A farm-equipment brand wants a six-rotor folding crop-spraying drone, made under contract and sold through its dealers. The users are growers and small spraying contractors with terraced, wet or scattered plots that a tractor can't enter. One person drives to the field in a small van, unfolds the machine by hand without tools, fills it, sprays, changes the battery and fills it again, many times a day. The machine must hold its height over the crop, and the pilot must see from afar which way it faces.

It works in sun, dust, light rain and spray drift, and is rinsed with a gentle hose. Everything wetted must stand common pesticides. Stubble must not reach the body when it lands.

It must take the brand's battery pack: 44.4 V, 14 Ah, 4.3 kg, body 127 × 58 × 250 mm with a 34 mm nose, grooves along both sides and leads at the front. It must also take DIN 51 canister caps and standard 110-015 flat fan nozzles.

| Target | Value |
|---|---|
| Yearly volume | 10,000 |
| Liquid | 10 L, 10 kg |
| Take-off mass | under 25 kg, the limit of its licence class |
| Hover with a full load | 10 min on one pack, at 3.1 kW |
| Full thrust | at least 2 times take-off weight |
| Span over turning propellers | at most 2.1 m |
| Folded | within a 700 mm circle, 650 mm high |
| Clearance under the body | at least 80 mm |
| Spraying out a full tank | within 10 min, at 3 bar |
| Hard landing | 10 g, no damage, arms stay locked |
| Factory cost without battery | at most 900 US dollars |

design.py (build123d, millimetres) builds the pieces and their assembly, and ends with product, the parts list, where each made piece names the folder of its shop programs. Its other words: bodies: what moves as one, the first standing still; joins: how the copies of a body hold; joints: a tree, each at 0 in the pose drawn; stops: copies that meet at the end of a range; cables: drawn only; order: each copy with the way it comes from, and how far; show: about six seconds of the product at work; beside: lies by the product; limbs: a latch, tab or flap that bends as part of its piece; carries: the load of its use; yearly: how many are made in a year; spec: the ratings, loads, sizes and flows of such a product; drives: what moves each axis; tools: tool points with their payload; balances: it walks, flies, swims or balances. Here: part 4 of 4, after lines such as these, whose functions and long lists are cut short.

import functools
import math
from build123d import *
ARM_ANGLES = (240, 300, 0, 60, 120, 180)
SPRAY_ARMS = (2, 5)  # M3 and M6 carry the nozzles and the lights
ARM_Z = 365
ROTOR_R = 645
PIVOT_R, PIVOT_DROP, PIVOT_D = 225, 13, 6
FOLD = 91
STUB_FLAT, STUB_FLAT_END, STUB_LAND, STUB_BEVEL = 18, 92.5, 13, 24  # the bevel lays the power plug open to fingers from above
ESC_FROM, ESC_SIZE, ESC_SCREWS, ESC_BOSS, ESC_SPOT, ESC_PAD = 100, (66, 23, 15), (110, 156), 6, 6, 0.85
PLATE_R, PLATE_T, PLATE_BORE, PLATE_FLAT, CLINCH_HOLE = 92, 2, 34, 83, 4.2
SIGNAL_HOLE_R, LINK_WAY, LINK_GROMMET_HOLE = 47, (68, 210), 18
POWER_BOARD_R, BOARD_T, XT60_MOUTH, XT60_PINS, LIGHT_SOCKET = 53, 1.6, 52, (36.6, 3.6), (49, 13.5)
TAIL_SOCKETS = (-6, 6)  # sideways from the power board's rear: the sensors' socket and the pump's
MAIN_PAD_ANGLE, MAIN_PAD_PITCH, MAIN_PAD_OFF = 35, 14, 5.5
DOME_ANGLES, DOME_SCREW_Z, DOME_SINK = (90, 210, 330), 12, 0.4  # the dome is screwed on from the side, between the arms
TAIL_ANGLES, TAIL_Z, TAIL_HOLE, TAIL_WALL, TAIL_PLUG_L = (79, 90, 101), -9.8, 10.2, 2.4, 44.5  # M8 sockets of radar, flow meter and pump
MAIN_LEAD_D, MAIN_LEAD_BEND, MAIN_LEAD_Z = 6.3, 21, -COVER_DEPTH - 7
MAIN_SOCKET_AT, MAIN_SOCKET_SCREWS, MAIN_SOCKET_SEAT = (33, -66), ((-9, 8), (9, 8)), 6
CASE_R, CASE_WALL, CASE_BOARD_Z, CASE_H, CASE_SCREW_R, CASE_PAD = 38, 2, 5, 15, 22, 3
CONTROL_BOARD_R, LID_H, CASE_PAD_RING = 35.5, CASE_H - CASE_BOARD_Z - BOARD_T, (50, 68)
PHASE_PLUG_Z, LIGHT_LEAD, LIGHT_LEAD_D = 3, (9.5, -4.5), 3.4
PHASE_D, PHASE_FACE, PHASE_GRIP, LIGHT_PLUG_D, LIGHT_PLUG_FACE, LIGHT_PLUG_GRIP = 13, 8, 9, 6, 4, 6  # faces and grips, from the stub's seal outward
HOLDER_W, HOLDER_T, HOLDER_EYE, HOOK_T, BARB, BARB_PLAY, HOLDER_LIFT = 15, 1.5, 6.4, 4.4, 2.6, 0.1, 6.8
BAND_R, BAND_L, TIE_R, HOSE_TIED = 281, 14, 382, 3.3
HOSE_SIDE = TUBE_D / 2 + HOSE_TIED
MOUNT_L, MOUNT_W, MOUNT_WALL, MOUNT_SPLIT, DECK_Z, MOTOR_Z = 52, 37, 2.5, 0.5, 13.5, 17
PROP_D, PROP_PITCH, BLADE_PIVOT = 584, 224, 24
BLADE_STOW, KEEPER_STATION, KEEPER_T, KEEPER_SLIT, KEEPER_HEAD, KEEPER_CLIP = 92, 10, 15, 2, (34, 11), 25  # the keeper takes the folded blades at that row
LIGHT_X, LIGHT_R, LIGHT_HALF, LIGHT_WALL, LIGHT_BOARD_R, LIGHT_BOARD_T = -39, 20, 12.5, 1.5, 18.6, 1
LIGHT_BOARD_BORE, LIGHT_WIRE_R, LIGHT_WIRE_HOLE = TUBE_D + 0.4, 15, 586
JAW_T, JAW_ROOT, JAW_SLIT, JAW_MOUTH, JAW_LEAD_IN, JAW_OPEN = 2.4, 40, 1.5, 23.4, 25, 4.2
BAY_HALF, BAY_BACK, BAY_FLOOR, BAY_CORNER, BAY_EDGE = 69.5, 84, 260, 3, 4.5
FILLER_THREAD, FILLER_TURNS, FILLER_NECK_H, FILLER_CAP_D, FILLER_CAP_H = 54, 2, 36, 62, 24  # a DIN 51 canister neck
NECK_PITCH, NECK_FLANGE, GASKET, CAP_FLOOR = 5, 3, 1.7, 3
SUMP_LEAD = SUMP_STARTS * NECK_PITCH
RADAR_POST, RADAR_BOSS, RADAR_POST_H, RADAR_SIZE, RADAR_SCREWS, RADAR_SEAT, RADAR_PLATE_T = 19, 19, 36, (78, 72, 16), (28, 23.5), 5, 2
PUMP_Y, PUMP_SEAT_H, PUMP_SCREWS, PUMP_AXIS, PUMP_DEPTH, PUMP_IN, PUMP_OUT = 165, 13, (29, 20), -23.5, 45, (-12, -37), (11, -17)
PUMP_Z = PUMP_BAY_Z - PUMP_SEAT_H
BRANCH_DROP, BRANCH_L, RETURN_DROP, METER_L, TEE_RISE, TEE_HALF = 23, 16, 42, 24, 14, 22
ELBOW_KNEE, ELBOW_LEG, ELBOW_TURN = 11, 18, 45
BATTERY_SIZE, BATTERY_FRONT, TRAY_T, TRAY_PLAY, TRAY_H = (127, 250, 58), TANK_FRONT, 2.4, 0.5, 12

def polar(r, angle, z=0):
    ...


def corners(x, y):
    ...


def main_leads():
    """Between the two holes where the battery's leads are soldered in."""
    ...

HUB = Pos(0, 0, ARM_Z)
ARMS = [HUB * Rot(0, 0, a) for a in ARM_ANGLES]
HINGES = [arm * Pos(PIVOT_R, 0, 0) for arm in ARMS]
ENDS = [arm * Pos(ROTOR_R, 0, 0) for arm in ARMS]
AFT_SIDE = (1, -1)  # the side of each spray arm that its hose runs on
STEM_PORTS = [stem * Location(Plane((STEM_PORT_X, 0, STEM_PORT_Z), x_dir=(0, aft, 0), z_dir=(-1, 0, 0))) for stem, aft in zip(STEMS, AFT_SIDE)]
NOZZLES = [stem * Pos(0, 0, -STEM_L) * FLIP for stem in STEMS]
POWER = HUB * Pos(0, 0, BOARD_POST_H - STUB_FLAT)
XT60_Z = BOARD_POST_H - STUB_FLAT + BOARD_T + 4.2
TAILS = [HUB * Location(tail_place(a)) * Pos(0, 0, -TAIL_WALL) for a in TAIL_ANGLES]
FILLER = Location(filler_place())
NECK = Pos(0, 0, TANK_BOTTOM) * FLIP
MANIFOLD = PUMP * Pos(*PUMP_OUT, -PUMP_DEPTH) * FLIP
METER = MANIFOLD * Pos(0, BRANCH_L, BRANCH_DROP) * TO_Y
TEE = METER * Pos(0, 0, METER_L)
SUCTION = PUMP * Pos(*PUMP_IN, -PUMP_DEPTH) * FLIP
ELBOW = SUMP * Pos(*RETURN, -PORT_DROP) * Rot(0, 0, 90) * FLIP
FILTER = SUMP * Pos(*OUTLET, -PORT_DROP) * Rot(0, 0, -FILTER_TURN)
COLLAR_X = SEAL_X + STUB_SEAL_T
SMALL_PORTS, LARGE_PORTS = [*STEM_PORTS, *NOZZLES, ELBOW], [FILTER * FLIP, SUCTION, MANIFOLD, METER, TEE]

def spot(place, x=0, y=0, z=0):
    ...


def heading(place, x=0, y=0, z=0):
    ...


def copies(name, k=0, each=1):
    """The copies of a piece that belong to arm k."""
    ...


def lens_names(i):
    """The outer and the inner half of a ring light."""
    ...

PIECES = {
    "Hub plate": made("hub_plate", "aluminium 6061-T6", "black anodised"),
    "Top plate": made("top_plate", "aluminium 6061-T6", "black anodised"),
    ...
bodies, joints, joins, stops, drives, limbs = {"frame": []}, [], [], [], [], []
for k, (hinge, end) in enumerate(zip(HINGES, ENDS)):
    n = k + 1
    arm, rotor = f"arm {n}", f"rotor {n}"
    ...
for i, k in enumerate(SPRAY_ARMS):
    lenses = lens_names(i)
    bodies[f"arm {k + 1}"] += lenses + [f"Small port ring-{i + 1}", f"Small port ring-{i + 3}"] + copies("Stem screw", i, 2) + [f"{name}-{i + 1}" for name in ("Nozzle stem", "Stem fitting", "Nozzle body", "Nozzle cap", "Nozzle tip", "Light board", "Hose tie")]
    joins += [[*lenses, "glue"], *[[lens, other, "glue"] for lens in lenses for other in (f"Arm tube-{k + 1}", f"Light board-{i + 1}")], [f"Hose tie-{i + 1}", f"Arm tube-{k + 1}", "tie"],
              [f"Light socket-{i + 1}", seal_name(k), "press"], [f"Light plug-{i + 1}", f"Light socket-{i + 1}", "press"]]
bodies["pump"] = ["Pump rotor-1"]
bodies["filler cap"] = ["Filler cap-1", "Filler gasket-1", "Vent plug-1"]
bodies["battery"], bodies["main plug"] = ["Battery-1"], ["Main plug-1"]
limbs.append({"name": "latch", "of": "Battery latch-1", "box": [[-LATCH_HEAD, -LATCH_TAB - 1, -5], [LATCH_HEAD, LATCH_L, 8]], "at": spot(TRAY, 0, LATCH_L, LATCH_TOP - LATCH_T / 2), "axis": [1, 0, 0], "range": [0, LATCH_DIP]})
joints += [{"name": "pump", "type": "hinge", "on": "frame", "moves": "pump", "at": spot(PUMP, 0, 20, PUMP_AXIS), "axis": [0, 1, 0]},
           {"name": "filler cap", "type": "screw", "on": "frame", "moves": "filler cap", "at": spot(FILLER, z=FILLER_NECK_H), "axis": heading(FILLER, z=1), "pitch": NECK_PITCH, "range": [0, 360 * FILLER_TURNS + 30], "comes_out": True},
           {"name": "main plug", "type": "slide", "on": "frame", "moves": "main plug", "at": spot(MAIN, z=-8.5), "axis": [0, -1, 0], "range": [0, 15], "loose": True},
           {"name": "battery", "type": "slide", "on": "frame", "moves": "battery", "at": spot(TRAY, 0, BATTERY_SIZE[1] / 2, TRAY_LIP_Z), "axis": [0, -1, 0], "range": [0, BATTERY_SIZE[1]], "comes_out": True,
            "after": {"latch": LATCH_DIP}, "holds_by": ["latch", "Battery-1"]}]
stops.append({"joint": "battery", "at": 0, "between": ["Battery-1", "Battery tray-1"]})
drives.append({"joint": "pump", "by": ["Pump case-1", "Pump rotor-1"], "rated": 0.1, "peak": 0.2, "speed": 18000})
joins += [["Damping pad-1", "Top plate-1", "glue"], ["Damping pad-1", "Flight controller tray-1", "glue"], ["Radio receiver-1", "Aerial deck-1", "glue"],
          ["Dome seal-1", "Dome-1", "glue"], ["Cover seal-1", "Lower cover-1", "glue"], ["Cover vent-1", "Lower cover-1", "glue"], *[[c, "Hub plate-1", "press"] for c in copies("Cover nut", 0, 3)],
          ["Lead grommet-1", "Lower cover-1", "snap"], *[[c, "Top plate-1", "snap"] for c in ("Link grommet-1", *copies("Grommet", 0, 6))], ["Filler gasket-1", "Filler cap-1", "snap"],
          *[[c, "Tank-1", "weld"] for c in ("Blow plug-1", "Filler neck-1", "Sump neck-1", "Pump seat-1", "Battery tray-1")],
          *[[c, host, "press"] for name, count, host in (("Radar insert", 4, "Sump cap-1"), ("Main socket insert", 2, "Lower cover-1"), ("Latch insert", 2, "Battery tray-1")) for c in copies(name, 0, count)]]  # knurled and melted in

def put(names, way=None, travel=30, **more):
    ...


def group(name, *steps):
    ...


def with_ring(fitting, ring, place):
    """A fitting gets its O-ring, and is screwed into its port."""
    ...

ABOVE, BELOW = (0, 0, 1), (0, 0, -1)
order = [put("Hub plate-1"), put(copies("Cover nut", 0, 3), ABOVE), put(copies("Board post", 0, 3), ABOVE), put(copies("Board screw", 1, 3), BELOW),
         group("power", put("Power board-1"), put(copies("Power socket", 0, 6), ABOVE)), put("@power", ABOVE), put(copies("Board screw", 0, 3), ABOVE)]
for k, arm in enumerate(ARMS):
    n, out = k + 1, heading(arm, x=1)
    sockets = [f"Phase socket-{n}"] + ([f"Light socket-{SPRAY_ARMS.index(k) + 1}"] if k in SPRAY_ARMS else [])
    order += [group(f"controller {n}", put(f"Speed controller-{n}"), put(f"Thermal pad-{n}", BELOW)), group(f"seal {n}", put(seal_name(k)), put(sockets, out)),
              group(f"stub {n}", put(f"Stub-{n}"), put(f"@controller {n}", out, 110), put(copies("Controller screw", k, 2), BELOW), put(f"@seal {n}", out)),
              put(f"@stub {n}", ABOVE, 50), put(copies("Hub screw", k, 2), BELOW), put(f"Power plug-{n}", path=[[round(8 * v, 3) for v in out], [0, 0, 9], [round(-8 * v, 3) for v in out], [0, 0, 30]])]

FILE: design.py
order += [group("aerial", put("Aerial deck-1"), put("Satellite receiver-1", ABOVE), put(copies("Aerial screw", 0, 3), BELOW), put("Radio receiver-1", BELOW)),
          group("flight controller", put("Flight controller tray-1"), put("Flight controller board-1", ABOVE), put("Flight controller lid-1", ABOVE), put(copies("Lid screw", 0, 3), ABOVE), put("Damping pad-1", BELOW)),
          group("top plate", put("Top plate-1"), put(["Link grommet-1", *copies("Grommet", 0, 6)], ABOVE), put(copies("Deck post", 0, 3), ABOVE), put(copies("Deck screw", 0, 3), BELOW),
                put(copies("Dome block", 0, 3), BELOW), put(copies("Block screw", 0, 3), ABOVE)), put("@top plate", ABOVE), put(copies("Hub screw", 1, 12), ABOVE),
          put("@flight controller", ABOVE, 50), put("@aerial", ABOVE), put(copies("Deck screw", 1, 3), ABOVE),
          group("cover", put("Lower cover-1"), put(copies("Main socket insert", 0, 2), BELOW), put("Cover vent-1", ABOVE),
                *[step for i, (name, place) in enumerate(zip(("Sensor socket-1", "Sensor socket-2", "Pump socket-1"), TAILS)) for step in (put(name, heading(place, z=-1), 12), put(f"Tail nut-{i + 1}", heading(place, z=1)))],
                put("Cover seal-1", ABOVE)),
          put("@cover", BELOW, 40), put(copies("Cover screw", 0, 3), BELOW), put("Lead grommet-1", BELOW), put("Main socket-1", BELOW), put(copies("Main socket screw", 0, 2), BELOW),
          group("dome", put("Dome-1"), put("Dome seal-1", BELOW)), put("@dome", ABOVE, 100), *[put(f"Dome screw-{i + 1}", heading(Rot(0, 0, a), x=1)) for i, a in enumerate(DOME_ANGLES)]]
for k, hinge in enumerate(HINGES):
    n, out, back, left, right = k + 1, heading(hinge, x=1), heading(hinge, x=-1), heading(hinge, y=1), heading(hinge, y=-1)
    light, spray, plugs = [], [], [f"Phase plug-{n}"]
    if k in SPRAY_ARMS:
        i = SPRAY_ARMS.index(k)
        outer, inner = lens_names(i)
        plugs.append(f"Light plug-{i + 1}")  # its lead is drawn through the tube by its bare end, which is then soldered to the light board
        light = [put(inner, out, 90), put(f"Light board-{i + 1}", out, 80), put(outer, out, 80), put(f"Hose tie-{i + 1}", in_place="tied")]
        spray = [put(f"Nozzle stem-{i + 1}", BELOW), put(copies("Stem screw", i, 2), BELOW), *with_ring(f"Stem fitting-{i + 1}", f"Small port ring-{i + 1}", STEM_PORTS[i]),
                 group(f"nozzle {n}", put(f"Nozzle body-{i + 1}"), put(f"Small port ring-{i + 3}", ABOVE), put(f"Nozzle tip-{i + 1}", BELOW), put(f"Nozzle cap-{i + 1}", BELOW)), put(f"@nozzle {n}", BELOW)]
    order += [group(f"fork {n}", put(f"Fork-{n}"), put(f"Catch pin-{n}", left, 55), put(f"Catch clip-{n}", ABOVE, 10), put(copies("Fork nut", k, 4), BELOW), put(copies("Fork screw", k, 4), ABOVE), put(f"Tank pad-{n + 6}", BELOW)),
              put(f"@fork {n}", out, 60), put(f"Lock screw-{n}", BELOW, 40), put(plugs, out),
              group(f"drive {n}", put(f"Motor mount-{n}"), put(copies("Mount insert", k, 4), BELOW), put(copies("Motor sleeve", k, 4), ABOVE),
                    put([f"Motor base-{n}", f"Motor stator-{n}", *copies("Motor bearing", k, 2), f"Motor bell-{n}"], ABOVE), put(copies("Motor screw", k, 4), BELOW)),
              group(f"arm {n}", put(f"Arm tube-{n}"), put(f"Number band-{n}", back, 80), put(f"Socket-{n}", back, 60), put(f"Pin screw-{n}", ABOVE), put(copies("Socket screw", k, 2), right), put(copies("Socket nut", k, 2), left),
                    *light, put(f"@drive {n}", ABOVE), put(f"Mount cap-{n}", BELOW), put(copies("Mount screw", k, 4), BELOW), *spray),
              put(f"@arm {n}", out, 30), put(f"Pivot barrel-{n}", left, 55), put(f"Pivot screw-{n}", right), put(f"Arm holder-{n}", ABOVE), put(f"Holder pin-{n}", left)]
order += [group("tank", put("Tank-1"), put("Blow plug-1", (0, 1, 0)), put("Filler neck-1", heading(FILLER, z=1)), put(["Sump neck-1", "Pump seat-1"], BELOW),
                group("tray", put("Battery tray-1"), put(copies("Latch insert", 0, 2), ABOVE)), put("@tray", ABOVE, 90), put("Battery latch-1", ABOVE, 90), put(copies("Latch screw", 0, 2), ABOVE, 90),
                put(["Pump case-1", "Pump rotor-1"], BELOW, 70), put(copies("Pump screw", 0, 4), BELOW, 60),
                *[step for i, name in ((1, "Suction fitting-1"), (2, "Manifold-1"), (3, "Flow meter-1"), (4, "Nozzle tee-1")) for step in with_ring(name, f"Large port ring-{i + 1}", LARGE_PORTS[i])],
                group("sump", put("Sump cap-1"), put(copies("Radar insert", 0, 4), BELOW), put("Sump gasket-1", ABOVE), put(["Strainer-1", "Agitator jet-1"], ABOVE)), put("@sump", BELOW, 40),
                put("Sump ring-1", BELOW, 40, lead=SUMP_LEAD, at=spot(NECK)), *with_ring("Line filter-1", "Large port ring-1", LARGE_PORTS[0]), *with_ring("Return elbow-1", "Small port ring-5", ELBOW),
                put(copies("Radar post", 0, 4), BELOW), put("Radar plate-1", BELOW), put(copies("Radar plate screw", 0, 4), BELOW), put("Radar-1", BELOW),
                *[put(nut, (0, -y, 0), 20) for nut, (_, y) in zip(copies("Radar nut", 0, 4), corners(1, 1))], put(copies("Radar screw", 0, 4), BELOW),
                group("filler cap", put(["Filler cap-1", "Vent plug-1"]), put("Filler gasket-1", heading(FILLER, z=-1))), put("@filler cap", heading(FILLER, z=1), lead=NECK_PITCH, at=spot(FILLER))),
          put("@tank", BELOW, 100)]
for k, hinge in enumerate(HINGES):
    order += [group(f"leg {k + 1}", put(f"Leg-{k + 1}"), put(f"Tank pad-{k + 1}", ABOVE, 5), put(f"Rubber foot-{k + 1}", BELOW), put(f"Leg nut-{k + 1}", heading(hinge, y=1))),
              put(f"@leg {k + 1}", BELOW, 150), put(f"Leg screw-{k + 1}", heading(hinge, x=1), 40)]
order += [put(name, heading(place, z=1), 12) for name, place in zip(("Sensor plug-1", "Sensor plug-2", "Pump plug-1"), TAILS)]
for k in range(6):
    blades = [f"blade {k + 1}{b}" for b in "ab"]
    order += [group(name, put(bodies[name][0]), put(bodies[name][1], ABOVE, 10)) for name in blades]  # one moulding
    order += [put(f"Propeller hub-{k + 1}", ABOVE), put(copies("Propeller screw", k, 2), ABOVE), put(copies("Blade bush", k, 2), ABOVE), put(copies("Wave washer", k, 2), ABOVE),
              *[put(f"@{name}", ABOVE) for name in blades], put(copies("Blade washer", k, 2), ABOVE), put(f"Propeller link-{k + 1}", ABOVE), put(copies("Blade screw", k, 2), ABOVE)]
order += [put("Battery-1", (0, -1, 0), 260), put("Main plug-1", (0, -1, 0), 20), put(copies("Blade keeper", 0, 6), ABOVE)]

# Supply. There is no stop button: the radio disarms the motors, and the main plug isolates the machine.
#   44.4 V, 70 A in hover and 270 A for seconds: battery, 8 AWG leads, main plug and socket, power board.
#   Rotor motors, 45 A peak each: power board, XT60, 12 AWG pair, speed controller, three phase wires through the MT60 at the hinge. No brakes, no encoders.
#   Speed controllers' throttle, and their current and temperature back: a three-core lead each from the flight controller.
#   Pump, 44.4 V 1 A with its command, on a 2 A fuse: a three-core lead from the power board through an M8 plug in the cover.
#   12 V 0.5 A from a converter with its own fuse: the two ring lights, a pair each with a plug at the hinge. The flight controller blinks them as a warning.
#   Outside 5 V 0.5 A, short-circuit proof, from the 12 V: radar and flow meter, a lead each through an M8 plug. Each signal from outside passes a resistor and a clamp.
#   Inside 5 V 0.5 A from a converter with its own fuse, loaded with 0.3 A: flight controller (3.3 V on its board), satellite receiver and radio link, a lead each. It never leaves the hub.
def run(d, finish, *parts):
    """A cable through (body, place, points); a point is x, y, z and its heading, in that place."""
    return {"d": d, "finish": finish, "through": [[body, spot(place, *p[:3]), heading(place, *p[3:])] for body, place, points in parts for p in points]}


PLUG_Z = STUB_FLAT + PLATE_T + CASE_PAD + CASE_BOARD_Z + BOARD_T + 2.2  # mouths of the flight controller's sockets
OUT, IN, RISE, FALL = (1, 0, 0), (-1, 0, 0), (0, 0, 1), (0, 0, -1)
AFT, FORE = (0, 1, 0), (0, -1, 0)
ESC_END, LEAD_Z = ESC_FROM + ESC_SIZE[0], MOTOR_Z + 3.5
SLACK = [(BAND_R + 32 * i, (-1) ** i) for i in range(9)]  # the wires lie in waves in the tube, and so give the 25 mm that folding takes
cables = []
for k, (arm, hinge, end) in enumerate(zip(ARMS, HINGES, ENDS)):
    body = f"arm {k + 1}"
    cables += [run(4.2, finish, ("frame", arm, [(XT60_MOUTH + 12, y, XT60_Z, *OUT), (82, y * 2.2, XT60_Z - 2, *OUT), (ESC_FROM, y * 1.5, XT60_Z - 3, *OUT)])) for y, finish in ((3.6, "#d8251c plastic"), (-3.6, "black rubber"))]
    cables.append(run(2, "grey rubber", ("frame", arm, [(ESC_FROM, 0, 0, *IN), (76, 0, 7.5, *IN), (SIGNAL_HOLE_R + 8, 0, 7.5, *IN), (SIGNAL_HOLE_R, 0, 15.5, *RISE),
                                                     (SIGNAL_HOLE_R, 0, PLUG_Z - 8, *RISE), (SIGNAL_HOLE_R - 8, 0, PLUG_Z, *IN), (CONTROL_BOARD_R - 1, 0, PLUG_Z, *IN)])))
    for y in (-3.3, 0, 3.3):
        cables += [run(3, "black rubber", ("frame", arm, [(ESC_END, 2 * y, -4, *OUT), (PIVOT_R + COLLAR_X + PHASE_FACE - 16, y, PHASE_PLUG_Z, *OUT)])),
                   run(3, "black rubber", ("frame", hinge, [(COLLAR_X + PHASE_FACE + PHASE_GRIP, y, PHASE_PLUG_Z, *OUT)]), (body, hinge, [(22, y, 0, *OUT)]), (body, arm, [(x, y, 7 * way, *OUT) for x, way in SLACK]),
                       (body, end, [(-75, y, 3, *OUT), (-30, y, 0, *OUT), (28, y, 0, *OUT), (28 + LEAD_Z / 2, y, LEAD_Z / 2, *RISE), (28, y, LEAD_Z, *IN), (25, y, LEAD_Z, *IN)]))]
    if k in SPRAY_ARMS:
        i = SPRAY_ARMS.index(k)
        aft, floor, light_face = AFT_SIDE[i], Rot(0, 0, ARM_ANGLES[k]), COLLAR_X + LIGHT_PLUG_FACE
        mouth = polar(ELBOW_LEG, ELBOW_TURN)
        cables += [run(LIGHT_LEAD_D, "black rubber", ("frame", arm, [(*LIGHT_SOCKET, -4, *OUT), (68, LIGHT_SOCKET[1] - 1, -2, 1, -0.1, 0.2), (100, 0, 7.5, *OUT), (ESC_END, 0, 7.5, *OUT), (PIVOT_R + light_face - 16, *LIGHT_LEAD, *OUT)])),
                   run(LIGHT_LEAD_D, "black rubber", ("frame", hinge, [(light_face + LIGHT_PLUG_GRIP, *LIGHT_LEAD, *OUT)]), (body, hinge, [(8, 6.6, -1, *OUT), (26, 6.6, 0, *OUT)]), (body, arm, [(x, 6.6, 6 * way, *OUT) for x, way in SLACK[:8]]),
                       (body, arm, [(LIGHT_WIRE_HOLE - 22, 0, -6, *OUT), (LIGHT_WIRE_HOLE - 1, 0, -12, 1, 0, -0.6)]),
                       (body, end, [(LIGHT_X - LIGHT_HALF, 0, -LIGHT_WIRE_R, *OUT), (LIGHT_X - LIGHT_BOARD_T / 2, 0, -LIGHT_WIRE_R, *OUT)])),
                   run(6, "#e6e6e0 plastic", ("frame", TEE, [(aft * TEE_HALF, 0, TEE_RISE, aft, 0, 0)]), ("frame", floor, [(120, aft * 88, 200, 1, -0.2 * aft, 0.35), (205, aft * 58, 250, 1, -0.5 * aft, 0.65)]),
                       (body, arm, [(TIE_R, aft * HOSE_SIDE, 0, *OUT), (480, aft * 21, -15, 1, 0.06 * aft, -0.22), (570, aft * 26, -33, 1, 0, -0.1)]),  # it passes the foot 7 mm off
                       (body, STEM_PORTS[i], [(mouth[1], 0, ELBOW_KNEE + mouth[0], -mouth[1], 0, -mouth[0])]))]
WORLD, BETWEEN = Pos(), {a: HUB * Rot(0, 0, a) for a in (30, 90, 210, 330)}
for x, finish in ((-1, "#d8251c plastic"), (1, "black rubber")):
    socket_x, pad, lead_z = MAIN_SOCKET_AT[0] + 5 * x, x * MAIN_PAD_PITCH / 2, ARM_Z + MAIN_LEAD_Z
    cables += [run(MAIN_LEAD_D, finish, ("battery", WORLD, [(socket_x + 5, BATTERY_FRONT, 312, *FORE), (socket_x + 1, BATTERY_FRONT - 21, 332, *RISE), (socket_x, BATTERY_FRONT, 352, *AFT)]),
                   ("main plug", WORLD, [(socket_x, MAIN_SOCKET_AT[1] - 44, lead_z, *AFT)])),
               run(MAIN_LEAD_D, finish, ("frame", WORLD, [(socket_x, MAIN_SOCKET_AT[1] + 14, lead_z, *AFT)]),
                   ("frame", main_leads(), [(pad, -MAIN_LEAD_BEND, lead_z, *AFT), (pad, 0, lead_z + MAIN_LEAD_BEND, *RISE), (pad, 0, POWER.position.Z, *RISE)]))]
SOCKET_MOUTH, PLUG_END, LINK_R = (CONTROL_BOARD_R - 1, 0, PLUG_Z, *OUT), [(0, 0, TAIL_PLUG_L, *RISE)], LINK_WAY[0]
cables += [run(d, "black rubber", ("frame", BETWEEN[90], [(POWER_BOARD_R - 2, y, -4, *OUT), (68, 1.3 * y, 1, *OUT)]), ("frame", place, [(0, 0, -10, *RISE)]))
           for d, y, place in zip((2.5, 2.5, 3), (TAIL_SOCKETS[0] - 1.5, TAIL_SOCKETS[0] + 1.5, TAIL_SOCKETS[1]), TAILS)]
cables += [run(3.5, "grey rubber", ("frame", BETWEEN[210], [SOCKET_MOUTH, (LINK_R - 12, 0, PLUG_Z, *OUT), (LINK_R, 0, PLUG_Z - 12, *FALL), (LINK_R, 0, 8, *FALL), (LINK_R - 12, 0, -4, *IN), (POWER_BOARD_R - 2, 0, -4, *IN)])),
           run(3, "black rubber", ("frame", BETWEEN[330], [SOCKET_MOUTH, (39, 0, PLUG_Z, *OUT), (55, 0, 49, *RISE), (38, 0, 66, *IN), (27, 0, 66, *IN)])),
           run(2.5, "black rubber", ("frame", BETWEEN[30], [SOCKET_MOUTH, (39, 0, PLUG_Z, *OUT), (51, 0, 43.5, *RISE), (39, 0, 55.5, *IN), (15, 0, 55.5, *IN)])),
           run(4, "black rubber", ("frame", TAILS[2], PLUG_END),
               ("frame", WORLD, [(-28, 185, 341, 0, 1, -0.36), (-20, 235, 298, 0.2, 0, -1), (-9, 236, 266, 0.3, 0, -1), (-3, PUMP_Y + 52, PUMP_Z + PUMP_AXIS + 12, *FORE)])),
           run(3.5, "black rubber", ("frame", TAILS[1], PLUG_END), ("frame", WORLD, [(5, 186, 341, 0.2, 1, -0.36), (16, 235, 298, 0.2, 0, -1), (31, 200, 240, 0.1, -1, -0.8), (41, 145, 199, 0.1, -1, -0.5)]),
               ("frame", METER, [(15, 0, 13, *IN)])),
           run(3.5, "black rubber", ("frame", TAILS[0], PLUG_END),
               ("frame", WORLD, [(29, 185, 341, 0, 1, -0.36), (29, 234, 298, *FALL), (40, 195, 234, 0.1, -1, -0.8), (50, 112, 180, 0, -1, -0.45), (44, 25, 155, 0, -1, -0.2), (36, -25, 140, -0.4, -0.7, -0.7),
                                 (5, -41, 112, -1, 0, -0.2), (-38, -41, 106, *IN), (-50, -30, 104, *AFT), (-RADAR_SIZE[0] / 2, -19, 103, *OUT)])),
           run(10, "#e6e6e0 plastic", ("frame", FILTER, [(-21, -12, -35, *AFT)]), ("frame", WORLD, [(-38, 62, 138, 0.3, 1, 0.3)]), ("frame", SUCTION, [(0, 0, 24, *FALL)])),
           run(6, "#e6e6e0 plastic", ("frame", MANIFOLD, [(0, 0, RETURN_DROP, *RISE), (0, 27, RETURN_DROP + 27, *AFT)]), ("frame", ELBOW, [(21, 0, 14, *IN)]))]

EVERY = range(1, 7)


def jaws(angle):
    return {f"jaw {n}{b}": angle for n in EVERY for b in "ab"}


product = {
    "name": "Six-rotor folding crop sprayer, 10 L", "yearly": 10000, "pieces": PIECES, "bodies": bodies, "joins": joins, "joints": joints, "stops": stops, "limbs": limbs, "drives": drives,
    "beside": copies("Blade keeper", 0, 6),
    "tools": [{"on": "Tank-1", "at": [0, 0, BAY_FLOOR], "payload_kg": 10}], "balances": True, "cables": cables, "order": order,
    "show": [{"light": True, "seconds": 0.3}, {"move": {**{f"rotor {n}": 1800 + 90 * (1 if n % 2 else -1) for n in EVERY}, "pump": 1440}, "seconds": 3, "steady": True},
             {"move": {**{f"blade {n}{b}": a for n in EVERY for b, a in (("a", BLADE_STOW), ("b", -BLADE_STOW))}, **{f"holder {n}": HOLDER_LIFT for n in EVERY}}, "seconds": 1},
             {"move": {**{f"fold {n}": FOLD for n in EVERY}, **jaws(JAW_OPEN)}, "seconds": 1.3}, {"move": jaws(0), "seconds": 0.2},
             {"move": jaws(JAW_OPEN), "seconds": 0.2}, {"move": {**{f"fold {n}": 0 for n in EVERY}, **jaws(0)}, "seconds": 1},
             {"move": {**{f"blade {n}{b}": 0 for n in EVERY for b in "ab"}, **{f"holder {n}": 0 for n in EVERY}}, "seconds": 0.8}],
    "carries": [{"on": ["Tank-1"], "newtons": 100}],
    "spec": {"grams": 13300,
             "size": [2 * ROTOR_R + PROP_D, None, 465], "volts": 44.4, "watts": 3100, "run_hours": 0.17,
             "loads": [{"on": f"Motor base-{n}", "newtons": 88, "way": [0, 0, 1]} for n in (1, 3)]  # a rotor's full thrust; the pulls of its two blades, 1.7 kN each, cancel in their hub
             + [{"on": "Motor base-2", "newtons": 28, "way": [0, 0, -1]}]  # the arm's end in a 5 g landing
             + [{"in": "Tank-1", "bar": 0.02}, {"in": "Nozzle stem-1", "bar": 3}],  # the tank is vented; only the pump's outlet side is under pressure
             "flows": [{"of": "water", "bar": 3, "in": spot(STEM_PORTS[i], z=ELBOW_KNEE / 2), "out": spot(NOZZLES[i], z=20), "bore": 3} for i in (0, 1)]
             + [{"of": "water", "bar": 0.02, "in": spot(FILLER, z=FILLER_NECK_H / 2), "out": spot(FILTER, 0, -8, -25), "bore": 6}]},
}
